Lorry and van drivers, farmers and small workshops need to lift one corner of a heavy vehicle or machine by hand, often alone at the roadside. They need a 10 t upright hydraulic bottle jack, hand pumped and small enough to live in a tool locker.

The jack stands on firm, level ground in rain, dirt and cold. It must go under an axle that sits low on a flat tyre, so a lower closed height fits more vehicles. It must also reach the chassis of a taller one. The load must stay up when the user lets go, and come down under control. A user who tries to lift too much must not be able to burst the jack. It is used a few times a year, but a workshop may use it daily. It mates with no outside part.

This is a low-priced product, bought on price beside similar jacks, so cost matters a great deal. Expected sales are 50,000 a year. It will be type tested to EN 1494.

| Need | Target or limit |
|---|---|
| Rated load | 10 t (98.1 kN) |
| Closed height | 255 mm at most |
| Lift by pumping | 130 mm at least |
| Greatest height reached | 400 mm at least |
| Plan size, lever removed | within 150 × 150 mm |
| Longest piece when packed | 300 mm |
| Mass with lever and oil | 8 kg at most |
| Hand force at rated load | 400 N at most |
| Rise for each full pump stroke | 1 mm at least |
| Overload | refuses to lift above 125% of rating |
| Holding at rated load | sinks 1 mm at most in 10 minutes |
| Air temperature | −20 to 40 °C |

**Design reasoning**

## What the numbers demand

The load is 98.1 kN, and one person may push with 400 N. The height limits are just as hard: a jack that closes below 255 mm must reach 400 mm, and the pump need only supply 130 mm of that. The lever must pack into 300 mm. There are three load cases:

- rated load at full height
- pumping against the top stop with no load
- pumping against a load that is too heavy

## Choices that the limits settle

| Choice | Taken | Rejected, and why |
|---|---|---|
| Extra reach | hand-turned screw in the ram | A second hydraulic stage inside a 41 mm ram has a bore of about 31 mm: 98,100 / 755 mm² = 130 MPa |
| Cylinder bore | 46 mm, 59 MPa | 40 mm leaves a ram of about 35 mm round the same screw: 98,100 / 324 mm² = 303 MPa. 55 mm needs 356 ml of oil and a shell of about 95 mm, which brings the foot close to 150 mm |
| Pump plunger | 12 mm | 14 mm needs 426 N at the hand; 10 mm lifts only 0.83 mm a stroke |
| Lever | two tubes of 280 mm, 516 mm joined | Two of 260 mm need just over 400 N when the pins are dry. One 300 mm tube needs 578 N. Shortening the pump arm to get back to 400 N cuts the rise to 0.82 mm |

## Fitting 150 mm of lift into 230 mm

The closed stack is 18 mm of base floor, a 28 mm piston, a 171 mm ram and a 13 mm saddle: 230 mm. I go well below the limit because low axles are the hard case. The price is guidance. At full lift only 35 mm lies between the lower end of the piston's guide and the top of the cap, so the ram can tilt by about 0.2°. The side load that it can take there is still to be worked out; a longer guide could use the 19 mm of pumped lift beyond the brief.

The ram is weakest where the piston's spigot enters: 98,100 / 565 mm² = 173 MPa. The extension screw is Tr 28 × 3 with 70 mm of travel. Its 24 mm relief carries 98,100 / 452 mm² = 217 MPa. The lead angle is 2.1°, so it locks itself.

## Holding 59 MPa

The load passes through ram, piston and oil to the base floor and the ground. The foot spreads it at about 7.4 MPa.

A cylinder cast in one with the base would be cheaper to assemble, but the hoop stress at the bore is 59 × (28.5² + 23²) / (28.5² − 23²) = 280 MPa, too much for common ductile iron. At the exposed thread root above the base it is nearer 365 MPa. The cylinder is therefore C45 steel, hardened and tempered, and screwed into the base on a copper washer. At the overload setting its thread root sees 365 × 1.1 = 402 MPa: the yield to specify, and the fatigue life in daily use, must be settled before release.

A polyurethane cup seals the piston, and a nylon ring behind it narrows the gap that the cup could creep into.

The oil store is the space between cylinder and shell: 2,350 mm² × 129 mm = 303 ml below the filler, for 249 ml swept. The cap clamps the shell and stays 1.5 mm clear of the cylinder's end, so length tolerances cannot stop it from clamping.

## Pump and linkage

The plunger force is 59 MPa × 113 mm² = 6,680 N. The plunger pin is 22 mm from the lever's pivot, and the hand is 470 mm from it (40 mm from the lever's end): 6,680 × 22 / 470 = 313 N without friction. A fixed pivot would push the plunger sideways, so the pivot sits on two swinging links. The lever swings 50.5°, which gives 17.5 mm of stroke and 17.5 / 14.7 = 1.19 mm of rise.

The hand drives the plunger both ways, so no return spring is needed. The down stroke ends with the yoke on the barrel, and the up stroke with the links against it.

## Valves in straight drillings

Three 5 mm balls serve as inlet, outlet and release valves, on reamed ports of 3.2 mm that are coined by striking the ball. The two long galleries are drilled from the pump side, and each is closed by a ball under a set screw.

Half a turn of the release screw frees its ball by 0.62 mm. Controlled lowering isn't shown: the speed at 10 t has to be calculated, and the drilling from the cylinder to the ball narrowed if it is too high. The screw's paddle fits the pressed oval end of the thin lever tube, so no separate key is needed.

## When the user asks too much

A spring poppet closes a 1.5 mm orifice with 115 N: 115 / 1.77 mm² = 65 MPa, or 110% of rating. It sits before the outlet ball, so the load stays held when it opens.

Near full lift the cup passes a 0.5 mm hole in the cylinder, and further oil spills back. The piston meeting the cap is the last stop.

## Materials and processes at 50,000 a year

| Pieces | Material | Process and what it asks |
|---|---|---|
| Base, cap | ductile iron | sand cast, then machined; draft, fillets, stock on seats |
| Cylinder, ram | C45 | turned from tube, hardened, bore or outside finished last; thread run-outs |
| Piston, plunger, poppet | C45 | turned from bar, ground; plunger and poppet hardened, plunger chromed |
| Pump barrel | C45 | sawn hexagon bar, turned; through bore |
| Extension screw | C45 | headed, turned; saddle teeth milled as straight V grooves |
| Release screw | C45 | headed, tip hardened |
| Shell, handle | S235 | sawn and necked tube; bent rod; welded before painting |
| Socket, yoke, links | S355 | stamped and bent; holes clear of bends |
| Rivet, overload seat | 23MnB4 | cold headed |
| Overload spring | spring steel | coiled |
| Cup | TPU | moulded, gate away from the lips |
| Backup ring, gaskets, retainers, filter | PA6 | moulded |
| Lever tubes | S355 | sawn; ends bored, slotted or pressed |

Balls, O-rings, copper washers, set screws, the overload valve's taper plug, clevis and split pins, the plunger's backup ring, the stop ring, the spring pin and the filler plug are bought.

## Building it from the base up

1. Plug the galleries, strike the balls into their seats, and fit retainers, filter, overload valve and release screw.
2. Screw the cylinder down at 380 N m, gripped on its outside.
3. Run the extension screw into the ram and fit its stop ring from below. Press in the piston, add backup ring and cup, and push the ram into the cylinder.
4. Lay on gasket, shell with its welded handle, and gasket, then tighten the cap to 60 N m.
5. Fit barrel and plunger, then the riveted linkage with its two pins.
6. Fill, bleed, plug the filler hole, set the overload valve, proof load and paint. Press the spring pin into the thin lever tube.

## Check against the brief

| Target | Verdict |
|---|---|
| 10 t | to be tested under proof load; the lever socket's rims yield locally at the rating |
| Closed ≤ 255 mm | met, 230 mm |
| Pumped lift ≥ 130 mm | met, about 149 mm to the bypass |
| Height ≥ 400 mm | met, about 449 mm |
| Plan within 150 × 150 mm | met, about 134 × 129 mm over pump and handle |
| Packed piece ≤ 300 mm | met, 280 mm |
| Mass ≤ 8 kg | an estimated 7.2 kg, of which 0.27 kg is oil; to be weighed |
| Hand force ≤ 400 N | not shown yet: 313 N without friction, an estimated 330 to 345 N with greased pins, about 370 N with dry ones, too close to 400 N until pin and seal friction are measured. Tubes of 260 mm would put the hand at 430 mm and take just over 400 N with dry pins; at 470 mm, 400 N becomes 400 × 430 / 470 = 366 N. The longer lever costs some 40 g of steel and leaves about 34 mm under the grip at its lowest; to be tested |
| Rise ≥ 1 mm | 1.19 mm swept; to be tested at rated load, where oil compression and back flow past the balls take a part |
| Overload ≤ 125% | set for 110%; to be tested |
| Holding, −20 to 40 °C, EN 1494 | to be tested |
| Low price, 50,000 a year | processes suit the volume; not costed |

Weak spots, of which the first and third stay open:

- The lever bears on the rims of the 2.5 mm socket. They will yield locally at the rated 147 N m and bed in by an estimated 0.01 mm; to be tested. Unless a sum shows that the yielding stops there, the socket needs thicker strip.
- The plunger has only 1.9 mm of steel beside its pin hole. Those walls carry just the suction stroke.
- The ram is unplated and has no wiper, which saves cost but leaves it open to rust and grit. For the brief's rain and dirt it needs plating, and the cap a wiper; neither is in the model yet.
- The cylinder has no spanner flats, so a repairer needs a chuck or clamp.

design.py (build123d, millimetres) builds the pieces and their assembly, and ends with product, the parts list, where each made piece names the folder of its shop programs. Its other words: bodies: what moves as one, the first standing still; joins: how the copies of a body hold; joints: a tree, each at 0 in the pose drawn; after: joints that move first; holds_by: the pair that keeps a setting, or hand, or load; flexible: thin and springy; stops: copies that meet at the end of a range; loops: pins that close a linkage; springs: their two ends; order: each copy with the way it comes from, and how far; show: about six seconds of the product at work; comes_out: pulls right out; beside: lies by the product; carries: the load of its use; yearly: how many are made in a year; spec: the ratings, loads, sizes and flows of such a product. Part 1 of 2:

FILE: design.py
"""Hydraulic bottle jack, 10 t: 230 closed, 150 of lift, 70 more on the screw."""
from functools import cache
from math import asin, cos, degrees, pi, radians, sin, sqrt, tan

from build123d import *


RATED_N, CLOSED_H, LIFT, SCREW_TRAVEL = 98100, 230, 150, 70
RAM_OUT, SCREW_OUT, SOCKET_TILT = 23, 18, 17

# Base
FOOT = [(-41, -62), (41, -62), (61, -10), (61, 33), (41, 62), (-41, 62), (-54, 15), (-54, -7)]
FOOT_T, FOOT_CORNER, BASE_H, BODY_R, DRAFT = 7, 4, 41, 47.5, 3
PUMP_X, PUMP_BOSS_R, PAD_X, PAD_Z, PAD_R = 62, 15, 78.5, 11, 10
LUG_Y, LUG_Z, LUG_R, LUG_T = 23.5, 27.5, 10, 11
RELEASE_AT, RELEASE_TILT, RELEASE_MOUTH_D, VALVE_BOSS_R = (14, -53.5, 22.5), 20, 13.5, 11
LEFT_BOSS_AT, LEFT_BOSS_R = (-55.5, 4, 9), 14
SHELL_SEAT_D, SHELL_SEAT_Z, FLOOR_Z, PUMP_FLOOR_Z = 83.6, 35, 18, 27
WASHER_SEAT_D, WASHER_SEAT_H = 52.3, 1  # centres the cylinder's washer
SUCTION_Y, SUCTION_Z, DELIVERY_Y, DELIVERY_Z, GALLERY_D = -2.8, 14, 2.5, 6, 4.3
PLUG_D, PLUG_PITCH, PLUG_L, PLUG_DEPTH = 6, 0.75, 8, 12  # a set screw presses a ball into the mouth of each gallery
PORT_D, RETURN_R, PUMP_PORT_Y, OUTLET_X, DRAIN_Y, DRILL_POINT = 3, 32.5, 4, 19.5, -15, 118
BALL_D, BALL_POCKET, CHECK_DEPTH = 5, 6, 7.5
SEAT_D, COIN = 3.2, 0.03  # each ball's port is reamed, and the ball is struck so deep into its edge
FILTER_X, FILTER_PORT = 34, 5
RETAINER_D, FILTER_D, SINK = 6.6, 8, 0.2  # recesses, overlapped by the copper washers and the lower gasket
RELEASE_DEPTH, SEAL_BORE, SEAL_DEPTH, RELEASE_TAP = 32, 10.4, 14.5, 11
RELEASE_D, RELEASE_PITCH = 10, 1.25  # M10 x 1.25
OVERLOAD_X, OVERLOAD_Z, OVERLOAD_TILT, OVERLOAD_L, OVERLOAD_PORT = 25, 7, 10, 54, 4  # from the rear boss to the delivery gallery
OVERLOAD_D, OVERLOAD_DEPTH, OVERLOAD_TAP, INSERT_D, INSERT_DEPTH = 10, 37, 24, 8, 12.5  # M10 x 1, and M8 x 1 for the seat

# Cylinder, shell and cap
BORE, CYLINDER_D, CYLINDER_THREAD, FINE_PITCH, CYLINDER_END = 46, 57, 56, 1.5, 20  # M56 x 1.5
CYLINDER_WASHER, RELIEF_D, RELIEF_W = (45, 52, 2), 56.5, 3  # washer to DIN 7603 A
BYPASS_D, BYPASS_MOUTH_D, BYPASS_MOUTH_L, BYPASS_EARLY = 0.5, 2, 4, 1  # fine enough for the cup to bridge it
SHELL_D, SHELL_T, SHOULDER_R, SHOULDER_ANGLE = 83, 2, 20, 52
LOWER_GASKET_T, LOWER_GASKET_BORE, UPPER_GASKET_T = 2, 73.2, 1
GASKET_ROOM = 1  # in the lower gasket's seat, for the nylon to swell and warm
WELL_D, WELL_DEPTH, WELL_LAND = 2, 0.6, 0.7  # sinks the gate's stub in a flat nylon ring
FILLER_D, FILLER_Z = 8, 170
CAP_TOP_Z, HEX_AF, HEX_H, COLLAR_D, COLLAR_H, CAP_TURN = 214, 55, 10, 69, 6, 28  # for a spanner of 55, ISO 272
SKIRT_D, SKIRT_L, CAP_ROOF = 62.5, 15, 18
CAP_GAP = 1.5  # over the cylinder's end, so that the cap clamps the shell
CAP_RING, CAP_GROOVE_D, CAP_GROOVE_W, CAP_GROOVE_Z = (40, 3), 45.9, 4, -13  # under the land that takes side loads
HANDLE_D, HANDLE_Z, HANDLE_SPAN, HANDLE_REACH, HANDLE_SLOPE, HANDLE_R, HANDLE_TURN = 7, 123, 95, 73, 20, 11, 240

# Ram and extension screw
RAM_D, RIM_D, RIM_H, MOUTH_D, MOUTH_L, RUN = 41, 36, 1, 29.5, 6, 0.05
RAM_BORE, NUT_L, SPIGOT_D, SPIGOT_L, PRESS = 30, 39, 31, 16, 0.07
PISTON_FOOT_D, PISTON_FOOT_H, BEAD_D, CUP_ID, CUP_Z, STEP_D = 28, 1, 38.4, 36, 3, 39
CUP_H, CUP_LIP, BACKUP_T = 6, 0.4, 2
TR_D, TR_PITCH, TR_ROOT, TR_NUT_MINOR, TR_NUT_MAJOR, TR_TIP, TR_ANGLE = 28, 3, 24.5, 25, 28.5, 1.05, 30  # Tr 28 x 3, ISO 2904
SADDLE_D, SADDLE_H, SADDLE_EDGE, NECK_D, NECK_L = 38, 10, 4.5, 27.5, 5
THREAD_START = 9
TOOTH_PITCH, TOOTH_H, TOOTH_FIELD_D, DIMPLE_D, CENTRE_HOLE_D = 7, 3, 33, 8, 4
TAIL_D, TAIL_L, STOP_RING = 24, 4, (23, 26.5, 1.2)

# Pump and linkage
PLUNGER_D, PLUNGER_HEAD = 12, 6.5
PLUNGER_RING, PLUNGER_GROOVE_D, PLUNGER_GROOVE_Z, PLUNGER_GROOVE_W, PLUNGER_BACKUP_T = (8.5, 2), 8.7, 4, 4, 1.2
PLUNGER_CLEAR = 0.6  # over the washer at the end of the stroke
BARREL_AF, BARREL_TOP_Z, BARREL_HEX_L, BARREL_THREAD, BARREL_THREAD_L = 19, 76, 15, 18, 17  # M18 x 1.5
BARREL_WASHER, BARREL_NOSE = (10.2, 16, 1.5), 3
PIN_D, PIN_HOLE, PIN_HEAD_D, PIN_HEAD_H, PIN_L, SPLIT_D, SPLIT_AT = 8, 8.2, 12, 2, 25, 2, 21.5
RIVET_TAIL_D, RIVET_TAIL_HEAD, RIVET_TAIL_HOLE = 6, 9.5, 6.2
SOCKET_T, SOCKET_BORE, SOCKET_AXIS, SOCKET_FRONT, SOCKET_REAR, ARM = 2.5, 20.6, 18.4, -19, 28, 22  # tube and yoke are two pressings
SPINE_W, KEEL_WRAP, KEEL_REAR, SEAM = 0.4, 150, -7.5, 0.2
OPEN_WRAP = 145  # behind the keel the tube is open below, for plunger and links
CHEEK_GAP, CHEEK_FRONT, CHIN_W, CHIN_ANGLE, CHIN_R, EYE_H = 12.6, -8.5, 3.5, 45, 2.5, 1.1
YOKE_DEPTH, YOKE_CORNER, SOLE_REAR = 9.5, 7, 8
EAR_W, EAR_TOP = 4.5, 14  # stop the lever's end
LINK_L, LINK_W, LINK_T, JOGGLE_Z, JOGGLE_ANGLE, JOGGLE_R = 62, 16, 4, 14, 20, 8
TILT_LOW, TILT_HIGH = -8, 42.5  # at its lowest the lever leaves room for the fingers

# Valves
PADDLE_W, PADDLE_H, PADDLE_L, RELEASE_L = 6, 12, 6, 35
RELEASE_TIP_D, RELEASE_TIP_L, RELEASE_THREAD_END = 5, 3, 17.5  # the run-out stays 3.6 short of the base's thread
RELEASE_RING, RELEASE_GROOVE_D, RELEASE_GROOVE_Z, RELEASE_GROOVE_W = (8, 1.5), 8.1, 20, 2.1
RETAINER_H, RETAINER_BORE, RETAINER_BAR = 2, 4.4, 1
FILTER_H, FILTER_FOOT, FILTER_FLANGE, FILTER_WALL, FILTER_SLOT = 9, 4, 1, 0.8, 0.6
INSERT_L, INSERT_TIP, INSERT_NOSE_D, INSERT_NOSE_L, INSERT_AF, INSERT_FLOOR, ORIFICE = 13, 3.4, 6, 3.5, 4, 5, 1.5
POPPET_TIP, POPPET_GUIDE_D, POPPET_NOSE, POPPET_D, POPPET_COLLAR, POPPET_STEM_D, POPPET_L, POPPET_LIFT = 0.6, 3.7, 10.5, 7.7, 2, 4.5, 19, 1
SPRING_D, SPRING_WIRE, SPRING_COILS, SPRING_FITTED, SPRING_FREE = 7.7, 1.4, 6, 16, 20.4  # opens at 110%
OVERLOAD_SCREW_L = 8  # adjuster and plug

# Lever
LEVER_L, THICK_D, THICK_WALL, THIN_D, THIN_WALL = 280, 20, 3.5, 16, 2
LEVER_LAP, LEVER_SEAT_D = 45, 16.5
BAYONET_PIN, BAYONET_W, BAYONET_DEPTH, BAYONET_TURN = (4, 18), 5, 10, 4.5
OVAL_GAP, OVAL_BLEND = PADDLE_W + 0.5, 8.8
THICK_AT, THICK_TURN, THIN_AT, THIN_TURN, THIN_ROLL = (-195, 32), 43.5, (-150, -19.5), 53, 30

# Sizes that follow
UP = (Align.CENTER, Align.CENTER, Align.MIN)
CONE = 1 / tan(radians(DRILL_POINT / 2))  # height of a drill's point for each mm of radius
BAR = RATED_N / (pi / 4 * BORE ** 2) * 10
CYLINDER_Z, PISTON_H = FLOOR_Z + CYLINDER_WASHER[2], CAP_TOP_Z - CAP_ROOF - LIFT - FLOOR_Z
CYLINDER_L = CAP_TOP_Z - CAP_ROOF - CAP_GAP - CYLINDER_Z
BYPASS_Z = FLOOR_Z + CUP_Z + LIFT - BYPASS_EARLY - CYLINDER_Z
CAP_H, CAP_SEAT_Z = HEX_H + COLLAR_H + SKIRT_L, -HEX_H - COLLAR_H
RELIEF_Z = FLOOR_Z + WASHER_SEAT_H
SHELL_Z = SHELL_SEAT_Z + LOWER_GASKET_T
SHELL_MOUTH = [(SHELL_D - 2 * SHOULDER_R + 2 * r * cos(radians(SHOULDER_ANGLE)), (r - SHOULDER_R) * sin(radians(SHOULDER_ANGLE)) - UPPER_GASKET_T)
               for r in (SHOULDER_R, SHOULDER_R - SHELL_T)]  # outer and inner edge, under the cap's collar
SHELL_STRAIGHT = CAP_TOP_Z + CAP_SEAT_Z - UPPER_GASKET_T - SHOULDER_R * sin(radians(SHOULDER_ANGLE)) - SHELL_Z
HANDLE_OUT = HANDLE_REACH - SHELL_D / 2
HANDLE_LEG = HANDLE_OUT / cos(radians(HANDLE_SLOPE)) + HANDLE_D / 3  # before its end is cut to the shell
HANDLE_GRIP = HANDLE_SPAN - 2 * HANDLE_OUT * tan(radians(HANDLE_SLOPE))
HANDLE_END = (-HANDLE_LEG * cos(radians(HANDLE_SLOPE)), HANDLE_GRIP / 2 + HANDLE_LEG * sin(radians(HANDLE_SLOPE)))
RAM_L = CLOSED_H - SADDLE_H - TOOTH_H - FLOOR_Z - PISTON_H
STEP_Z = CUP_Z + CUP_H + 0.3
RING_DEPTH = NUT_L + SCREW_TRAVEL
THREAD_END, SCREW_L = RING_DEPTH - 2, RING_DEPTH + TAIL_L
BARREL_Z, PUMP_TAP_Z = PUMP_FLOOR_Z + BARREL_WASHER[2], PUMP_FLOOR_Z + 1.6 * FINE_PITCH
BARREL_L = BARREL_TOP_Z - BARREL_Z
SOCKET_W, SOCKET_R = CHEEK_GAP + 2 * SOCKET_T, SOCKET_BORE / 2 + SOCKET_T
KEEL_LEG = (SOCKET_BORE / 2 * sin(radians(KEEL_WRAP)) + (SPINE_W - SEAM) / 2) / -cos(radians(KEEL_WRAP))
KEEL_Z = SOCKET_AXIS + SOCKET_R * cos(radians(KEEL_WRAP)) - KEEL_LEG * sin(radians(KEEL_WRAP))
CHEEK_TOP = SOCKET_AXIS + SOCKET_R * cos(radians(OPEN_WRAP))
CHIN_FLAT = ((CHEEK_GAP - CHIN_W) / 2 - CHIN_R) / cos(radians(CHIN_ANGLE))
LINK_TOP_X, LINK_FOOT_X = CHEEK_GAP / 2 - 0.2 - LINK_T, LUG_T / 2 + 0.4
JOGGLE_FLAT = (LINK_FOOT_X - LINK_TOP_X - (2 * JOGGLE_R + LINK_T) * (1 - cos(radians(JOGGLE_ANGLE)))) / sin(radians(JOGGLE_ANGLE))
BAYONET_Z = LEVER_L - LEVER_LAP + BAYONET_DEPTH + 1

# Depths in the overload valve's pocket: the tips of seat and poppet, and the spring's outer end
INSERT_AT = OVERLOAD_DEPTH + INSERT_DEPTH + (INSERT_D - 1 - OVERLOAD_PORT) / 2 * CONE + (OVERLOAD_PORT - INSERT_TIP) / 2
POPPET_AT = INSERT_AT - INSERT_FLOOR + (ORIFICE - POPPET_TIP) / 2 / tan(pi / 6)
SPRING_AT = POPPET_AT - POPPET_NOSE - POPPET_COLLAR - SPRING_FITTED


def linkage(tilt):
    """For a tilt of the socket: the height of the plunger pin, and the forward lean of the links."""
    lean = asin((LUG_Y - ARM * cos(radians(tilt))) / LINK_L)
    return LUG_Z + LINK_L * cos(lean) + ARM * sin(radians(tilt)), degrees(lean)


def seated(pocket, depth, port=SEAT_D):
    """How deep the centre of a ball lies when it sits on the port at the end of its drilled pocket."""
    return depth + (pocket - port) / 2 * CONE - sqrt(BALL_D ** 2 - port ** 2) / 2 + COIN


(PIN_Z, LINK_LEAN), (PIN_LOW, _), (PIN_HIGH, _) = linkage(SOCKET_TILT), linkage(TILT_LOW), linkage(TILT_HIGH)
PLUNGER_PIN = PIN_LOW - BARREL_Z - PLUNGER_CLEAR
CHECK_SEATED, RELEASE_SEATED = seated(BALL_POCKET, CHECK_DEPTH), seated(BALL_POCKET, RELEASE_DEPTH)
PLUG_SEATED = seated(PLUG_D - PLUG_PITCH, PLUG_DEPTH, GALLERY_D)
CHECK_LIFT = CHECK_SEATED - BALL_D / 2 - SINK - RETAINER_H - RETAINER_BAR

# Drillings of the base: mouth, direction, diameter, depth, and the thread's (diameter, pitch, depth)
DOWN, LEFT, RIGHT, BACK = (0, 0, -1), (-1, 0, 0), (1, 0, 0), (0, 1, 0)
INWARD, FORWARD = Vector(BACK).rotate(Axis.X, -RELEASE_TILT), -Vector(BACK).rotate(Axis.X, OVERLOAD_TILT)
INLET, OUTLET, FILTER_AT = (PUMP_X, SUCTION_Y, PUMP_FLOOR_Z), (OUTLET_X, DELIVERY_Y, FLOOR_Z), (FILTER_X, SUCTION_Y, SHELL_SEAT_Z)
SUCTION, DELIVERY = (PAD_X, SUCTION_Y, SUCTION_Z), (PAD_X, DELIVERY_Y, DELIVERY_Z)
OVERLOAD_AT = Vector(OVERLOAD_X, DELIVERY_Y, OVERLOAD_Z) - FORWARD * OVERLOAD_L
RETURN_Y, SPILL_Y = -sqrt(RETURN_R ** 2 - RELEASE_AT[0] ** 2), sqrt(RETURN_R ** 2 - OVERLOAD_X ** 2)
DRAIN_AT, RETURN_AT = (Vector(RELEASE_AT) + INWARD * ((y - RELEASE_AT[1]) / INWARD.Y) for y in (DRAIN_Y, RETURN_Y))
BALLS = {"inlet": Vector(INLET) + Vector(DOWN) * CHECK_SEATED, "outlet": Vector(OUTLET) + Vector(DOWN) * CHECK_SEATED,
         "release": Vector(RELEASE_AT) + INWARD * RELEASE_SEATED}
DRILLINGS = {
    "suction plug": (SUCTION, LEFT, PLUG_D - PLUG_PITCH, PLUG_DEPTH, (PLUG_D, PLUG_PITCH, PLUG_DEPTH - 1.5)),
    "suction gallery": (SUCTION, LEFT, GALLERY_D, PAD_X - FILTER_X + 1, None),
    "delivery plug": (DELIVERY, LEFT, PLUG_D - PLUG_PITCH, PLUG_DEPTH, (PLUG_D, PLUG_PITCH, PLUG_DEPTH - 1.5)),
    "delivery gallery": (DELIVERY, LEFT, GALLERY_D, PAD_X - OUTLET_X + 1, None),
    "filter recess": (FILTER_AT, DOWN, FILTER_D, SINK + FILTER_FLANGE, None),
    "suction port": (FILTER_AT, DOWN, FILTER_PORT, SHELL_SEAT_Z - SUCTION_Z - 0.5, None),
    "inlet recess": (INLET, DOWN, RETAINER_D, SINK + RETAINER_H, None),
    "inlet pocket": (INLET, DOWN, BALL_POCKET, CHECK_DEPTH, None),
    "inlet seat": (INLET, DOWN, SEAT_D, PUMP_FLOOR_Z - SUCTION_Z, None),
    "pump outlet": ((PUMP_X, PUMP_PORT_Y, PUMP_FLOOR_Z), DOWN, PORT_D, PUMP_FLOOR_Z - DELIVERY_Z, None),
    "outlet recess": (OUTLET, DOWN, RETAINER_D, SINK + RETAINER_H, None),
    "outlet pocket": (OUTLET, DOWN, BALL_POCKET, CHECK_DEPTH, None),
    "outlet seat": (OUTLET, DOWN, SEAT_D, FLOOR_Z - DELIVERY_Z, None),
    "release mouth": (RELEASE_AT, INWARD, RELEASE_MOUTH_D, 1.5, None),
    "release seal": (RELEASE_AT, INWARD, SEAL_BORE, SEAL_DEPTH, None),
    "release chamber": (Vector(RELEASE_AT) + INWARD * SEAL_DEPTH, INWARD, RELEASE_D - RELEASE_PITCH, RELEASE_TAP + 2, (RELEASE_D, RELEASE_PITCH, RELEASE_TAP)),
    "release pocket": (RELEASE_AT, INWARD, BALL_POCKET, RELEASE_DEPTH, None),
    "release seat": (RELEASE_AT, INWARD, SEAT_D, (DRAIN_AT - RELEASE_AT).length + 0.8, None),
    "cylinder drain": ((RELEASE_AT[0], DRAIN_Y, FLOOR_Z), DOWN, PORT_D, FLOOR_Z - DRAIN_AT.Z, None),
    "release return": ((RELEASE_AT[0], RETURN_Y, SHELL_SEAT_Z), DOWN, PORT_D, SHELL_SEAT_Z - RETURN_AT.Z, None),
    "overload pocket": (OVERLOAD_AT, FORWARD, OVERLOAD_D - 1, OVERLOAD_DEPTH, (OVERLOAD_D, 1, OVERLOAD_TAP)),
    "overload thread": (OVERLOAD_AT + FORWARD * OVERLOAD_DEPTH, FORWARD, INSERT_D - 1, INSERT_DEPTH, (INSERT_D, 1, INSERT_DEPTH - 1.5)),
    "overload port": (OVERLOAD_AT, FORWARD, OVERLOAD_PORT, OVERLOAD_L, None),
    "overload return": ((OVERLOAD_X, SPILL_Y, SHELL_SEAT_Z), DOWN, PORT_D, SHELL_SEAT_Z - OVERLOAD_Z - OVERLOAD_D / 2, None),
    "link pin": ((PUMP_X + LUG_T / 2, LUG_Y, LUG_Z), LEFT, PIN_HOLE, LUG_T + 1, None),
}
REAMED = ("inlet seat", "outlet seat", "release seat", "release seal")


def turned(*outline):
    """A solid of revolution about z through the points (diameter, z)."""
    with BuildPart() as part:
        with BuildSketch(Plane.XZ):
            Polygon(*[(d / 2, z) for d, z in outline], align=None)
        revolve(axis=Axis.Z)
    return part.part


def drilled(d, depth):
    """A hole along z that ends in the drill's point."""
    return turned((0, -0.5), (d, -0.5), (d, depth), (0, depth + d / 2 * CONE))


def band(start, heading, runs, thickness):
    """The section of a bent strip, along its middle line. A run is a length, or a bend: (radius, degrees to the left)."""
    with BuildSketch() as section:
        with BuildLine():
            ends = []
            for side in (thickness / 2, -thickness / 2):
                way = Vector(1, 0).rotate(Axis.Z, heading)
                first = at = Vector(start) + way.rotate(Axis.Z, 90) * side
                for run in runs:
                    if isinstance(run, tuple):
                        edge = JernArc(at, way, run[0] - (side if run[1] > 0 else -side), run[1])
                    else:
                        edge = Line(at, at + way * run)
                    at, way = edge @ 1, edge % 1
                ends.append((first, at))
            for pair in zip(*ends):
                Line(*pair)
        make_face()
    return section.sketch


def thread_turn(root_d, crest_d):
    """One turn of a trapezoidal groove, rising from z = 0 on +x."""
    root, mouth = root_d / 2, crest_d / 2 + (0.2 if crest_d > root_d else -0.2)
    half = TR_TIP / 2 + abs(mouth - root) * tan(radians(TR_ANGLE / 2))
    with BuildPart() as groove:
        with BuildLine() as path:
            Helix(TR_PITCH, TR_PITCH, root)
        with BuildSketch(Plane.XZ):
            Polygon((root, -TR_TIP / 2), (mouth, -half), (mouth, half), (root, TR_TIP / 2), align=None)
        sweep(path=path.line, is_frenet=True)
    return groove.part


def valve_boss(face, radius):
    """A round-topped boss with drafted sides that reaches from its face into the body and down to the floor."""
    x, y = radius * cos(radians(DRAFT)), radius * sin(radians(DRAFT))
    foot = x + BASE_H * tan(radians(DRAFT))
    with BuildPart() as boss:
        with BuildSketch(face):
            with BuildLine():
                Polyline((x, y), (foot, y - BASE_H), (-foot, y - BASE_H), (-x, y))
                ThreePointArc((x, y), (0, radius), (-x, y))
            make_face()
        extrude(amount=-34)
        fillet(boss.faces().sort_by(Axis(face.origin, face.z_dir))[-1].edges().sort_by(Axis.Z)[1:], 2)
        split(bisect_by=Plane.XY)
    return boss.part

@cache
def base_casting():
    with BuildPart() as foot:
        with BuildSketch() as plan:
            Polygon(*FOOT, align=None)
            fillet(plan.vertices(), FOOT_CORNER)
        extrude(amount=FOOT_T, taper=DRAFT)
        fillet(foot.faces().sort_by(Axis.Z)[-1].edges(), 1)
    with BuildPart() as lug:
        rear, top, lean = LUG_Y + LUG_R, LUG_Z + LUG_R, (LUG_Z + LUG_R) * tan(radians(1.1))
        with BuildSketch(Plane.YZ.offset(PUMP_X)) as side:
            Polygon((0, 0), (rear + lean, 0), (rear, top), (0, top), align=None)
            fillet(side.vertices().group_by(Axis.Y)[-1].sort_by(Axis.X)[-1], LUG_R)
        extrude(amount=LUG_T, both=True)
        with BuildSketch(Plane.XZ):
            with Locations((PUMP_X, top / 2)):
                Trapezoid(LUG_T, top, 90 - 1.1)
        extrude(amount=-rear - lean, mode=Mode.INTERSECT)
    with BuildPart() as base:
        with BuildSketch() as plan:
            Circle(BODY_R)
            with Locations((PUMP_X / 2, 0)):
                SlotCenterToCenter(PUMP_X, 2 * PUMP_BOSS_R)
            fillet(plan.vertices().filter_by(lambda v: 0 < v.X < BODY_R and abs(v.Y) > 1), 4)
        extrude(amount=BASE_H, taper=DRAFT)
        fillet(base.faces().sort_by(Axis.Z)[-1].edges(), 1)
        for face, radius in ((Plane(RELEASE_AT, RIGHT, -INWARD), VALVE_BOSS_R), (Plane(OVERLOAD_AT, LEFT, -FORWARD), VALVE_BOSS_R),
                             (Plane(LEFT_BOSS_AT, (0, -1, 0), Vector(LEFT).rotate(Axis.Y, 1.5)), LEFT_BOSS_R)):
            add(valve_boss(face, radius))
            fillet(base.edges(Select.NEW).filter_by(lambda e: e.center().Z > 1), 2.5)
        add(foot.part)
        fillet(base.edges(Select.NEW).filter_by(lambda e: e.center().Z > 1), 2)
        add(lug.part)
        fillet(base.edges(Select.NEW).filter_by(lambda e: e.center().Z > FOOT_T + 3), 2)
        add(valve_boss(Plane((PAD_X, 0, PAD_Z), BACK, Vector(RIGHT).rotate(Axis.Y, -1.5)), PAD_R))
    return base.part


def make_base():
    with BuildPart() as base:
        add(base_casting())
        add(turned((0, FLOOR_Z), (WASHER_SEAT_D, FLOOR_Z), (WASHER_SEAT_D, RELIEF_Z), (RELIEF_D, RELIEF_Z), (RELIEF_D, RELIEF_Z + RELIEF_W),
                   (CYLINDER_THREAD, RELIEF_Z + RELIEF_W), (CYLINDER_THREAD, SHELL_SEAT_Z), (SHELL_SEAT_D, SHELL_SEAT_Z), (SHELL_SEAT_D, BASE_H), (0, BASE_H)),
            mode=Mode.SUBTRACT)
        with Locations((PUMP_X, 0, PUMP_FLOOR_Z)):
            Cylinder((BARREL_THREAD - FINE_PITCH) / 2, BASE_H, align=UP, mode=Mode.SUBTRACT)
        with Locations((PUMP_X, 0, PUMP_TAP_Z)):
            Cylinder(BARREL_THREAD / 2, BASE_H, align=UP, mode=Mode.SUBTRACT)
        for mouth, way, d, depth, thread in DRILLINGS.values():
            with Locations(Plane(mouth, z_dir=way)):
                add(drilled(d, depth), mode=Mode.SUBTRACT)
                if thread:
                    add(turned((0, -0.5), (thread[0], -0.5), (thread[0], thread[2]), (0, thread[2])), mode=Mode.SUBTRACT)
        for name, centre in BALLS.items():
            with Locations(Plane(centre, z_dir=DRILLINGS[name + " seat"][1])):
                Sphere(BALL_D / 2, mode=Mode.SUBTRACT)
    return base.part


CYLINDER_TIP = [(CYLINDER_THREAD - 2.2, 0), (CYLINDER_THREAD, 1.1), (CYLINDER_THREAD, CYLINDER_END), (CYLINDER_D, CYLINDER_END + 0.5)]
CYLINDER_LEAD_IN = [(BORE + 1.6, CYLINDER_L), (BORE, CYLINDER_L - 3)]


def make_cylinder():
    # Threaded at both ends. The cup's lip clears the bypass hole just before full lift
    with BuildPart() as cylinder:
        add(turned((BORE, 0), *CYLINDER_TIP, *[(d, CYLINDER_L - z) for d, z in reversed(CYLINDER_TIP)], *CYLINDER_LEAD_IN))
        with Locations(Plane((0, CYLINDER_D / 2, BYPASS_Z), z_dir=-Vector(BACK))):
            add(drilled(BYPASS_MOUTH_D, BYPASS_MOUTH_L), mode=Mode.SUBTRACT)
            add(drilled(BYPASS_D, CYLINDER_D - BORE), mode=Mode.SUBTRACT)
    return cylinder.part


def make_shell():
    """A tube, necked at the top."""
    with BuildPart() as shell:
        with BuildSketch(Plane.XZ):
            add(band(((SHELL_D - SHELL_T) / 2, 0), 90, [SHELL_STRAIGHT, (SHOULDER_R - SHELL_T / 2, SHOULDER_ANGLE)], SHELL_T))
        revolve(axis=Axis.Z)
        with Locations(Plane((0, 0, FILLER_Z - SHELL_Z), z_dir=BACK)):
            Cylinder(FILLER_D / 2, SHELL_D, align=UP, mode=Mode.SUBTRACT)
    return shell.part


def make_handle():
    """The grip lies along z; the legs splay toward -x."""
    x, z = HANDLE_END
    with BuildPart() as handle:
        with BuildLine(Plane.XZ) as path:
            FilletPolyline((x, z), (0, HANDLE_GRIP / 2), (0, -HANDLE_GRIP / 2), (x, -z), radius=HANDLE_R)
        with BuildSketch(Plane(path.wire() @ 0, z_dir=path.wire() % 0)):
            Circle(HANDLE_D / 2)
        sweep(path=path.wire())
        split(bisect_by=Plane.YZ.offset(-HANDLE_OUT))
    return handle.part


def cap_casting(stock=0):
    """The drafted hexagon on its collar, as it is cast; z = 0 is the finished top face."""
    with BuildPart() as cap:
        add(turned((0, -HEX_H), (COLLAR_D + 2 * stock + 0.2, -HEX_H), (COLLAR_D + 2 * stock + 1, -CAP_H - stock), (0, -CAP_H - stock)))
        with BuildSketch(Plane.XY.offset(-HEX_H)) as plan:
            RegularPolygon(HEX_AF / 2, 6, major_radius=False)
            fillet(plan.vertices(), 2.5)
        extrude(amount=HEX_H + stock, taper=2)
        fillet(cap.faces().filter_by(Plane.XY).sort_by(Axis.Z)[1].inner_wires()[0].edges(), 2)
    return cap.part


CAP_GUIDE, CAP_GROOVE_TOP = RAM_D + 3 * RUN, CAP_GROOVE_Z + CAP_GROOVE_W / 2
CAP_CROWN = [(HEX_AF - 1, 0), (COLLAR_D - 4, -2), (COLLAR_D - 4, 1 - HEX_H), (COLLAR_D, -HEX_H - 1)]


def make_cap():
    with BuildPart() as cap:
        add(cap_casting())
        add(turned((CAP_GUIDE, 0), *CAP_CROWN, (COLLAR_D, CAP_SEAT_Z), (SKIRT_D, CAP_SEAT_Z), (SKIRT_D, 1 - CAP_H), (SKIRT_D - 2, -CAP_H), (CYLINDER_THREAD, -CAP_H),
                   (CYLINDER_THREAD, -CAP_ROOF - RELIEF_W), (RELIEF_D, -CAP_ROOF - RELIEF_W), (RELIEF_D, -CAP_ROOF), (CAP_GUIDE + 1, -CAP_ROOF),
                   (CAP_GUIDE, 1 - CAP_ROOF), (CAP_GUIDE, CAP_GROOVE_TOP - CAP_GROOVE_W), (CAP_GROOVE_D, CAP_GROOVE_TOP - CAP_GROOVE_W),
                   (CAP_GROOVE_D, CAP_GROOVE_TOP), (CAP_GUIDE, CAP_GROOVE_TOP)), mode=Mode.INTERSECT)
    return cap.part


RAM_RECESS = [(RIM_D, RIM_H), (RIM_D - 2 * RIM_H, 0), (MOUTH_D, 0), (MOUTH_D, -MOUTH_L), (TR_NUT_MINOR, -MOUTH_L)]


def make_ram():
    """z = 0 is the floor of the recess in its top, on which the saddle lands."""
    seat = SPIGOT_L + 2 - RAM_L
    with BuildPart() as ram:
        add(turned(*reversed(RAM_RECESS), (RAM_D - 3, RIM_H), (RAM_D, RIM_H - 2.5), (RAM_D, -RAM_L), (SPIGOT_D, -RAM_L), (SPIGOT_D, seat), (RAM_BORE, seat),
                   (RAM_BORE, -NUT_L), (TR_NUT_MINOR, -NUT_L)))
        groove = thread_turn(TR_NUT_MAJOR, TR_NUT_MINOR)
        for turn in range(MOUTH_L // TR_PITCH, NUT_L // TR_PITCH + 2):
            with Locations((0, 0, -turn * TR_PITCH)):
                add(groove, mode=Mode.SUBTRACT)
    return ram.part


def saddle():
    """The head with its teeth and a dimple in the middle; z = 0 is its underside."""
    top = SADDLE_H + TOOTH_H
    with BuildPart() as head:
        Cylinder(SADDLE_D / 2, SADDLE_H, align=UP)
        fillet(head.edges().filter_by(GeomType.CIRCLE), SADDLE_EDGE)
        add(turned((0, SADDLE_H - 1), (TOOTH_FIELD_D + 1, SADDLE_H - 1), (TOOTH_FIELD_D - 2.5, top), (0, top)))
        add(turned((0, top), (DIMPLE_D, top), (DIMPLE_D, SADDLE_H), (CENTRE_HOLE_D, SADDLE_H), (0, SADDLE_H - CENTRE_HOLE_D / 2)), mode=Mode.SUBTRACT)
        for plane in (Plane.XZ, Plane.YZ):
            with BuildSketch(plane):
                with Locations((0, SADDLE_H)), GridLocations(TOOTH_PITCH, 0, 6, 1):
                    Polygon((0, 0), (TOOTH_H, TOOTH_H), (-TOOTH_H, TOOTH_H), align=None)
            extrude(amount=SADDLE_D, both=True, mode=Mode.SUBTRACT)
    return head.part


RING_GROOVE = (-RING_DEPTH, -RING_DEPTH - STOP_RING[2] - 0.1)
SCREW_SHANK = [(TAIL_D - 1.5, -SCREW_L), (TAIL_D, 1.5 - SCREW_L), (TAIL_D, -THREAD_END), (TR_D, 2 - THREAD_END), (TR_D, -THREAD_START)]


def make_screw():
    with BuildPart() as screw:
        add(turned((0, -SCREW_L), *SCREW_SHANK, (TAIL_D, -THREAD_START), (TAIL_D, -NECK_L), (NECK_D, -NECK_L), (NECK_D, 0), (0, 0)))
        with Locations((0, 0, RING_GROOVE[1])):
            add(make_ring(STOP_RING[0], TR_D, RING_GROOVE[0] - RING_GROOVE[1]), mode=Mode.SUBTRACT)
        one_turn = thread_turn(TR_ROOT, TR_D)
        for turn in range(THREAD_START // TR_PITCH + 1, THREAD_END // TR_PITCH + 3):
            with Locations((0, 0, (0.5 - turn) * TR_PITCH)):
                add(one_turn, mode=Mode.SUBTRACT)
        add(saddle())
    return screw.part


PISTON_NOSE = [(PISTON_FOOT_D, 0), (PISTON_FOOT_D, PISTON_FOOT_H), (CUP_ID - 0.6, PISTON_FOOT_H), (BEAD_D, CUP_Z - 0.4), (BEAD_D, CUP_Z)]
PISTON_STEP = [(STEP_D, STEP_Z), (STEP_D, STEP_Z + BACKUP_T), (BORE - 2 * RUN, STEP_Z + BACKUP_T)]
PISTON_SPIGOT = [(SPIGOT_D - 1.2, PISTON_H + SPIGOT_L), (SPIGOT_D + PRESS, PISTON_H + SPIGOT_L - 2), (SPIGOT_D + PRESS, PISTON_H), (BORE - 2 * RUN, PISTON_H)]


def make_piston():
    # Foot, bead, seats for cup and backup ring, guide, and the spigot that is pressed into the ram
    return turned((0, 0), *PISTON_NOSE, (CUP_ID, CUP_Z), (CUP_ID, STEP_Z), *PISTON_STEP, *reversed(PISTON_SPIGOT), (0, PISTON_H + SPIGOT_L))


CUP_GROOVE = [(CUP_ID + 2.2, 0), (CUP_ID + 4, CUP_H / 2), (BORE - 4, CUP_H / 2), (BORE - 2.2, 0)]


def make_cup():
    # A U-cup with its lips down, toward the oil
    return turned((CUP_ID - 2 * CUP_LIP, 0), *CUP_GROOVE, (BORE + 2 * CUP_LIP, 0), (BORE - 0.2, CUP_H), (CUP_ID + 0.2, CUP_H))


def make_ring(inside, outside, thickness, gap=0):
    with BuildPart() as ring:
        with BuildSketch():
            Circle(outside / 2)
            Circle(inside / 2, mode=Mode.SUBTRACT)
            if gap:
                Rectangle(outside, gap, align=(Align.MIN, Align.CENTER), mode=Mode.SUBTRACT)
        extrude(amount=thickness)
    return ring.part


def gate_well(inside, thickness):
    """The pocket for the gate in a flat ring's top face, beside its bore and clear of the rim that seals."""
    floor = thickness - WELL_DEPTH
    return Pos(X=(inside + WELL_D) / 2 + WELL_LAND) * turned((0, floor), (WELL_D - 0.4, floor), (WELL_D, thickness), (0, thickness))


def moulded_ring(inside, outside, thickness):
    with BuildPart() as ring:
        add(make_ring(inside, outside, thickness))
        add(gate_well(inside, thickness), mode=Mode.SUBTRACT)
    return ring.part


def make_backup_ring():
    # Fills the gap behind the cup from step to bore; its plain face backs the cup
    return moulded_ring(STEP_D, BORE - RUN, BACKUP_T)


def make_lower_gasket():
    return moulded_ring(LOWER_GASKET_BORE, SHELL_SEAT_D - GASKET_ROOM, LOWER_GASKET_T)


def make_upper_gasket():
    # A wedge between the cap's skirt and the shell's mouth, its top at z = 0
    inside, ((outside, _), (_, low)) = SKIRT_D + 0.5, SHELL_MOUTH
    return turned((inside, 0), (outside, 0), *SHELL_MOUTH, (inside, low))


BARREL_SHANK = [(BARREL_WASHER[1], 0), (BARREL_WASHER[1], BARREL_NOSE), (BARREL_THREAD, BARREL_NOSE + 1), (BARREL_THREAD, BARREL_THREAD_L + 2),
                (BARREL_AF - 0.2, BARREL_THREAD_L + 2.4), (BARREL_AF - 0.2, BARREL_L - BARREL_HEX_L), (BARREL_AF + 4, BARREL_L - BARREL_HEX_L + 1.2)]
BARREL_CROWN = [(BARREL_AF - 1, BARREL_L), (BARREL_AF + 4, BARREL_L - 1.4)]
BARREL_LEAD_IN = [(PLUNGER_D + 1, BARREL_L), (PLUNGER_D, BARREL_L - 1.4)]


def make_barrel():
    with BuildPart() as barrel:
        with BuildSketch():
            RegularPolygon(BARREL_AF / 2, 6, major_radius=False)
        extrude(amount=BARREL_L)
        add(turned((PLUNGER_D, 0), *BARREL_SHANK, *reversed(BARREL_CROWN), *BARREL_LEAD_IN), mode=Mode.INTERSECT)
    return barrel.part


def make_plunger():
    d, top, low, high = PLUNGER_D - RUN, PLUNGER_PIN + PLUNGER_HEAD, PLUNGER_GROOVE_Z, PLUNGER_GROOVE_Z + PLUNGER_GROOVE_W
    with BuildPart() as plunger:
        add(turned((0, 0), (d - 1, 0), (d, 1.4), (d, low), (PLUNGER_GROOVE_D, low), (PLUNGER_GROOVE_D, high), (d, high),
                   (d, top - 2), (d - 4, top), (0, top)))
        with Locations(Plane.YZ.shift_origin((0, 0, PLUNGER_PIN))):
            Hole(PIN_HOLE / 2)
    return plunger.part


def make_socket():
    """A strip wrapped round the lever; in front its edges meet in a keel and are welded. The origin is the plunger pin."""
    r = SOCKET_R - SOCKET_T / 2
    with BuildPart() as socket:
        for runs, end in (([(r, -KEEL_WRAP), KEEL_LEG], SOCKET_FRONT), ([(r, -OPEN_WRAP)], SOCKET_REAR)):
            with BuildSketch(Plane.XZ.offset(-KEEL_REAR)):
                add(band((0, SOCKET_AXIS + r), 0, [SPINE_W / 2, *runs], SOCKET_T))
                mirror(about=Plane.YZ)
            extrude(amount=end - KEEL_REAR, dir=BACK)
    return socket.part


# A cheek from the side, as (y, z, corner radius). Its sloping sole lands flat on the barrel at the end of the stroke.
SOLE = [(y, (BARREL_TOP_Z - PIN_LOW) / cos(radians(TILT_LOW)) + y * tan(radians(TILT_LOW)), 0) for y in (CHEEK_FRONT, SOLE_REAR)]
CHEEK_LOWER = [*SOLE, (SOCKET_REAR + EAR_W, -YOKE_DEPTH, YOKE_CORNER)]
CHEEK_UPPER = [(SOCKET_REAR + EAR_W, EAR_TOP, 1.5), (SOCKET_REAR, EAR_TOP, 1.5), (SOCKET_REAR, CHEEK_TOP, 0), (KEEL_REAR + 1, CHEEK_TOP, 0), (CHEEK_FRONT, KEEL_Z, 0)]


def make_yoke():
    """A strip folded round the plunger, with a collar drawn out of each cheek for the pin. The origin is the plunger pin."""
    r, x = CHIN_R + SOCKET_T / 2, (CHEEK_GAP + SOCKET_T) / 2
    with BuildPart() as yoke:
        with BuildSketch():
            add(band((x, LINK_L), -90, [LINK_L - CHEEK_FRONT, (r, CHIN_ANGLE - 90), CHIN_FLAT, (r, -CHIN_ANGLE), CHIN_W / 2], SOCKET_T))
            mirror(about=Plane.YZ)
        extrude(amount=EAR_TOP + 1, both=True)
        with BuildSketch(Plane.YZ) as side:
            Polygon((SOCKET_FRONT, KEEL_Z), (SOCKET_FRONT, SOLE[0][1]), *[(y, z) for y, z, _ in CHEEK_LOWER + CHEEK_UPPER], align=None)
            for y, z, radius in CHEEK_LOWER + CHEEK_UPPER:
                if radius:
                    fillet(side.vertices().sort_by_distance((y, z, 0))[0], radius)
        extrude(amount=SOCKET_W, both=True, mode=Mode.INTERSECT)
        for way, hole in ((RIGHT, PIN_HOLE), (LEFT, RIVET_TAIL_HOLE)):
            cheek = Plane(Vector(way) * (SOCKET_W / 2), BACK, way)
            with BuildSketch(cheek):
                Circle((PIN_HOLE + SOCKET_T) / 2)
            extrude(amount=EYE_H)
            with BuildSketch(cheek):
                Circle(PIN_HOLE / 2)
                with Locations((ARM, 0)):
                    Circle(hole / 2)
            extrude(amount=2 * SOCKET_T, both=True, mode=Mode.SUBTRACT)
    return yoke.part

def make_link():
    """The origin is on the lower pin, in the middle plane of the linkage."""
    r = JOGGLE_R + LINK_T / 2
    with BuildPart() as link:
        with BuildSketch(Plane.XZ):
            add(band((LINK_FOOT_X + LINK_T / 2, -LINK_W), 90, [LINK_W + JOGGLE_Z, (r, JOGGLE_ANGLE), JOGGLE_FLAT, (r, -JOGGLE_ANGLE), LINK_L], LINK_T))
        extrude(amount=LINK_W, both=True)
        with BuildSketch(Plane.YZ):
            with Locations((0, LINK_L / 2)):
                SlotCenterToCenter(LINK_L, LINK_W, rotation=90)
            with Locations((0, 0), (0, LINK_L)):
                Circle(PIN_HOLE / 2, mode=Mode.SUBTRACT)
        extrude(amount=LINK_W, mode=Mode.INTERSECT)
    return link.part


RIVET_SHANK = [(PIN_HEAD_D, 0), (PIN_D, 0), (PIN_D, SOCKET_T - SOCKET_W), (RIVET_TAIL_D, SOCKET_T - SOCKET_W)]


def make_rivet():
    """As set; z = 0 is under the factory head. Its shoulder takes the setting blow, so that the links stay free."""
    with BuildPart() as rivet:
        add(turned((0, PIN_HEAD_H), (PIN_HEAD_D, PIN_HEAD_H), *RIVET_SHANK, (RIVET_TAIL_D, -SOCKET_W), (RIVET_TAIL_HEAD, -SOCKET_W),
                   (RIVET_TAIL_HEAD, -SOCKET_W - PIN_HEAD_H), (0, -SOCKET_W - PIN_HEAD_H)))
        faces = rivet.faces().sort_by(Axis.Z)
        fillet(faces[0].edges() + faces[-1].edges(), 0.8)
    return rivet.part


def make_release_screw():
    """z = 0 is the tip, which presses the ball."""
    neck = RELEASE_L - PADDLE_L
    with BuildPart() as screw:
        with Locations((0, 0, neck)):
            Cylinder(PADDLE_H / 2, PADDLE_L, align=UP)
            fillet(screw.edges().filter_by(GeomType.CIRCLE), 0.6)
        add(turned((0, 0), (RELEASE_TIP_D, 0), (RELEASE_TIP_D, RELEASE_TIP_L), (RELEASE_D, RELEASE_TIP_L + 2.5), (RELEASE_D, neck), (0, neck)))
        with Locations((0, 0, RELEASE_GROOVE_Z)):
            add(make_ring(RELEASE_GROOVE_D, PADDLE_H, RELEASE_GROOVE_W), mode=Mode.SUBTRACT)
        with Locations((PADDLE_W, 0, neck), (-PADDLE_W, 0, neck)):
            Box(PADDLE_W, PADDLE_H, PADDLE_L, align=UP, mode=Mode.SUBTRACT)
    return screw.part


INSERT_NOSE = [(INSERT_TIP, 0), (INSERT_NOSE_D, (INSERT_NOSE_D - INSERT_TIP) / 2), (INSERT_NOSE_D, INSERT_NOSE_L)]


def make_overload_seat():
    # Its cone seals on the port in the base; its hexagon socket takes the key, and then guides the poppet and lets the oil by
    with BuildPart() as seat:
        add(turned((ORIFICE, 0), *INSERT_NOSE, (INSERT_D, INSERT_NOSE_L + 1), (INSERT_D, INSERT_L), (ORIFICE, INSERT_L)))
        with BuildSketch(Plane.XY.offset(INSERT_FLOOR)):
            RegularPolygon(INSERT_AF / 2, 6, major_radius=False)
        extrude(amount=INSERT_L, mode=Mode.SUBTRACT)
    return seat.part


POPPET_CONE = [(POPPET_TIP, 0), (POPPET_GUIDE_D, (POPPET_GUIDE_D - POPPET_TIP) / 2 / tan(pi / 6)), (POPPET_GUIDE_D, POPPET_NOSE)]


def make_poppet():
    # A pointed guide with a collar and a stem for the spring, its tip at z = 0
    collar = POPPET_NOSE + POPPET_COLLAR
    return turned((0, 0), *POPPET_CONE, (POPPET_D, POPPET_NOSE), (POPPET_D, collar), (POPPET_STEM_D, collar), (POPPET_STEM_D, POPPET_L), (0, POPPET_L))


def make_retainer():
    # A ring with a bar across it, which stops the ball and lets the oil by, its top at z = 0
    with BuildPart() as retainer:
        with Locations((0, 0, -RETAINER_H)):
            add(make_ring(RETAINER_BORE, RETAINER_D + 0.1, RETAINER_H))
        with BuildSketch():
            Rectangle(RETAINER_BORE + 0.6, RETAINER_BAR)
        extrude(amount=-RETAINER_H - RETAINER_BAR)
    return retainer.part


def filter_room():
    top = FILTER_H - FILTER_WALL
    return turned((0, -FILTER_FOOT), (FILTER_PORT - 1.5, -FILTER_FOOT), (FILTER_PORT - 1.7, 0), (FILTER_PORT - 3.4, top), (0, top))


def make_filter():
    # A slotted thimble, the underside of its flange at z = 0
    with BuildPart() as thimble:
        add(turned((0, -FILTER_FOOT), (FILTER_PORT + 0.1, -FILTER_FOOT), (FILTER_PORT + 0.1, 0), (FILTER_D - 0.2, 0), (FILTER_D - 0.2, FILTER_FLANGE),
                   (FILTER_PORT, FILTER_FLANGE), (FILTER_PORT - 1.6, FILTER_H), (0, FILTER_H)))
        add(filter_room(), mode=Mode.SUBTRACT)
        with BuildSketch(Plane.XY.offset(FILTER_FLANGE)):
            with PolarLocations((FILTER_PORT - 3.4) / 2, 4):
                Rectangle(FILTER_D, FILTER_SLOT, align=(Align.MIN, Align.CENTER))
        extrude(amount=FILTER_H, mode=Mode.SUBTRACT)
    return thimble.part


def make_thick_lever():
    """Its bored end takes the thin tube, whose pin locks in the bayonet slot; the other end goes into the socket."""
    bore, seat = THICK_D - 2 * THICK_WALL, LEVER_SEAT_D
    with BuildPart() as tube:
        add(turned((seat, 0), (THICK_D - 0.8, 0), (THICK_D, 0.4), (THICK_D, LEVER_L), (bore, LEVER_L), (bore, LEVER_LAP), (seat, LEVER_LAP)))
        with BuildSketch(Plane.XZ):
            SlotCenterPoint((0, 0), (0, BAYONET_DEPTH), BAYONET_W)
            SlotCenterPoint((BAYONET_TURN / 2, BAYONET_DEPTH), (BAYONET_TURN, BAYONET_DEPTH), BAYONET_W)
        extrude(amount=-THICK_D, mode=Mode.SUBTRACT)
    return tube.part


def make_thin_lever():
    """One end is pressed to an oval that fits the release screw."""
    flat = pi * (THIN_D - 2 * THIN_WALL - OVAL_GAP) / 2
    with BuildPart() as tube:
        for wall, mode in ((THIN_WALL, Mode.ADD), (0, Mode.SUBTRACT)):
            with BuildSketch():
                SlotCenterToCenter(flat, OVAL_GAP + 2 * wall)
            with BuildSketch(Plane.XY.offset(OVAL_BLEND)) as circle:
                Circle(THIN_D / 2 - THIN_WALL + wall)
            loft(mode=mode)
            extrude(circle.sketch, amount=LEVER_L - OVAL_BLEND, mode=mode)
        with Locations(Plane.YZ.shift_origin((0, 0, BAYONET_Z))):
            Hole(BAYONET_PIN[0] / 2)
    return tube.part


# Bought parts
def make_pin():
    """Clevis pin, DIN 1434; z = 0 is under the head."""
    with BuildPart() as pin:
        add(turned((0, PIN_HEAD_H), (PIN_HEAD_D - 1, PIN_HEAD_H), (PIN_HEAD_D, PIN_HEAD_H - 0.5), (PIN_HEAD_D, 0), (PIN_D, 0),
                   (PIN_D, 1 - PIN_L), (PIN_D - 1.2, -PIN_L), (0, -PIN_L)))
        with Locations(Plane.XZ.shift_origin((0, 0, -SPLIT_AT))):
            Hole(SPLIT_D / 2)
    return pin.part


def make_split_pin():
    """ISO 1234, along y, with its legs spread."""
    wire = 0.85
    with BuildPart() as pin:
        with BuildSketch():
            for way in (1, -1):
                add(band((way * (wire + 0.04) / 2, PIN_D / 2 + 1), -90, [PIN_D + 1, (0.8, way * 100), 3], wire))
            with Locations((0, PIN_D / 2 + 1.9)):
                Circle(1.8)
                Circle(1.8 - wire, mode=Mode.SUBTRACT)
        extrude(amount=wire / 2, both=True)
    return pin.part


def make_set_screw(d, length):
    # A plug or set screw with a hexagon socket, its top at z = 0; the plug's taper is left out
    with BuildPart() as screw:
        add(turned((0, 0), (d, 0), (d, 0.6 - length), (d - 1.2, -length), (0, -length)))
        with BuildSketch():
            RegularPolygon(d / 4, 6, major_radius=False)
        extrude(amount=-0.39 * length, mode=Mode.SUBTRACT)
    return screw.part


def make_plunger_backup_ring():
    # The ends of its scarf cut overlap, and the oil presses them together
    with BuildPart() as ring:
        add(make_ring(PLUNGER_GROOVE_D, PLUNGER_D - RUN, PLUNGER_BACKUP_T))
        with Locations((PLUNGER_D / 2, 0, PLUNGER_BACKUP_T / 2)):
            Box(PLUNGER_D / 2, PLUNGER_D, 0.1, rotation=(22, 0, 0), mode=Mode.SUBTRACT)
    return ring.part


def make_filler_plug():
    # A barbed bung, its head on the shell at z = 0
    return turned((0, 2.5), (FILLER_D + 2, 2.5), (FILLER_D + 5, 1), (FILLER_D + 5, -0.1), (FILLER_D + 1.2, -0.1), (FILLER_D + 1.2, -SHELL_T - 0.3),
                  (FILLER_D + 2.2, -SHELL_T - 0.3), (FILLER_D - 1.5, -SHELL_T - 3.5), (0, -SHELL_T - 3.5))


def make_o_ring(bore, cord):
    return Torus((bore + cord) / 2, cord / 2)


PISTON_Z = FLOOR_Z + RAM_OUT
RAM_Z, PLUNGER_Z = PISTON_Z + PISTON_H + RAM_L, PIN_Z - PLUNGER_PIN

if __name__ == "__main__":
    link, pin, split_pin, retainer = make_link(), make_pin(), make_split_pin(), make_retainer()
    ball, gallery_plug, overload_screw = Sphere(BALL_D / 2), make_set_screw(PLUG_D, PLUG_L), make_set_screw(OVERLOAD_D, OVERLOAD_SCREW_L)
    at_lug = Pos(PUMP_X, LUG_Y, LUG_Z) * Rot(X=LINK_LEAN)
    at_socket = Pos(PUMP_X, 0, PIN_Z) * Rot(X=-SOCKET_TILT)
    pin_places = [at_socket * Pos(X=SOCKET_W / 2 + EYE_H) * Rot(Y=90) * Rot(Z=60), at_lug * Pos(X=LINK_FOOT_X + LINK_T) * Rot(Y=90) * Rot(Z=90)]
    at_release = Pos(RELEASE_AT) * Rot(X=90 - RELEASE_TILT)
    at_overload = Pos(OVERLOAD_AT) * Rot(X=OVERLOAD_TILT - 90)
    at_release_tip = at_release * Pos(Z=BALL_D / 2 - RELEASE_SEATED)
    plug_places = [Pos(mouth) * Rot(Y=90) * Pos(Z=-PLUG_SEATED) for mouth in (SUCTION, DELIVERY)]
    at_thin_lever = Pos(*THIN_AT, THIN_D / 2) * Rot(Z=THIN_TURN) * Rot(Y=90) * Rot(Z=90 + THIN_ROLL)
    assembly = Compound(children=[
        Pos() * make_base(),  # Base-1
        *[place * ball for place in plug_places],  # Plug ball
        *[place * Pos(Z=BALL_D / 2 + PLUG_L) * gallery_plug for place in plug_places],  # Gallery plug
        *[Pos(BALLS[name]) * ball for name in ("inlet", "outlet")],  # Check ball
        *[Pos(port) * Pos(Z=-SINK) * retainer for port in (INLET, OUTLET)],  # Ball retainer
        Pos(FILTER_AT) * Pos(Z=-SINK - FILTER_FLANGE) * make_filter(),  # Filter-1
        at_overload * Pos(Z=-INSERT_AT) * make_overload_seat(),  # Overload seat-1
        at_overload * Pos(Z=-POPPET_AT) * make_poppet(),  # Overload poppet-1
        at_overload * Pos(Z=-SPRING_AT - SPRING_FITTED) * make_ring(SPRING_D - 2 * SPRING_WIRE, SPRING_D, SPRING_FITTED),  # Overload spring-1
        at_overload * Pos(Z=OVERLOAD_SCREW_L - SPRING_AT) * overload_screw,  # Overload adjuster-1
        at_overload * overload_screw,  # Overload plug-1
        Pos(BALLS["release"]) * ball,  # Release ball-1
        at_release_tip * make_release_screw(),  # Release screw-1
        at_release_tip * Pos(Z=RELEASE_GROOVE_Z + RELEASE_GROOVE_W / 2) * make_o_ring(*RELEASE_RING),  # Release O-ring-1
        Pos(Z=FLOOR_Z) * make_ring(*CYLINDER_WASHER),  # Cylinder washer-1
        Pos(Z=CYLINDER_Z) * make_cylinder(),  # Cylinder-1
        Pos(Z=RAM_Z) * make_ram(),  # Ram-1
        Pos(Z=RAM_Z + SCREW_OUT) * make_screw(),  # Extension screw-1
        Pos(Z=RAM_Z + SCREW_OUT - RING_DEPTH - STOP_RING[2]) * make_ring(*STOP_RING, gap=3),  # Stop ring-1
        Pos(Z=PISTON_Z) * make_piston(),  # Piston-1
        Pos(Z=PISTON_Z + STEP_Z) * make_backup_ring(),  # Backup ring-1
        Pos(Z=PISTON_Z + STEP_Z - CUP_H) * make_cup(),  # Cup-1
        Pos(Z=SHELL_SEAT_Z) * make_lower_gasket(),  # Lower gasket-1
        Pos(Z=SHELL_Z) * make_shell(),  # Shell-1
        Rot(Z=HANDLE_TURN) * Pos(HANDLE_REACH, 0, HANDLE_Z) * make_handle(),  # Carry handle-1
        Pos(0, SHELL_D / 2, FILLER_Z) * Rot(X=-90) * make_filler_plug(),  # Filler plug-1
        Pos(Z=CAP_TOP_Z + CAP_SEAT_Z) * make_upper_gasket(),  # Upper gasket-1
        Pos(Z=CAP_TOP_Z) * Rot(Z=CAP_TURN) * make_cap(),  # Cap-1
        Pos(Z=CAP_TOP_Z + CAP_GROOVE_Z) * make_o_ring(*CAP_RING),  # Cap O-ring-1
        Pos(PUMP_X, 0, PUMP_FLOOR_Z) * make_ring(*BARREL_WASHER),  # Barrel washer-1
        Pos(PUMP_X, 0, BARREL_Z) * Rot(Z=30) * make_barrel(),  # Pump barrel-1
        Pos(PUMP_X, 0, PLUNGER_Z) * make_plunger(),  # Plunger-1
        Pos(PUMP_X, 0, PLUNGER_Z + PLUNGER_GROOVE_Z + (PLUNGER_GROOVE_W - PLUNGER_BACKUP_T) / 2) * make_o_ring(*PLUNGER_RING),  # Plunger O-ring-1
        Pos(PUMP_X, 0, PLUNGER_Z + PLUNGER_GROOVE_Z + PLUNGER_GROOVE_W - PLUNGER_BACKUP_T) * make_plunger_backup_ring(),  # Plunger backup ring-1
        at_socket * make_socket(),  # Socket-1
        at_socket * make_yoke(),  # Socket yoke-1
        *[at_lug * Rot(Z=turn) * link for turn in (0, 180)],  # Link
        at_socket * Pos(SOCKET_W / 2, ARM) * Rot(Y=90) * make_rivet(),  # Rivet-1
        *[place * pin for place in pin_places],  # Clevis pin
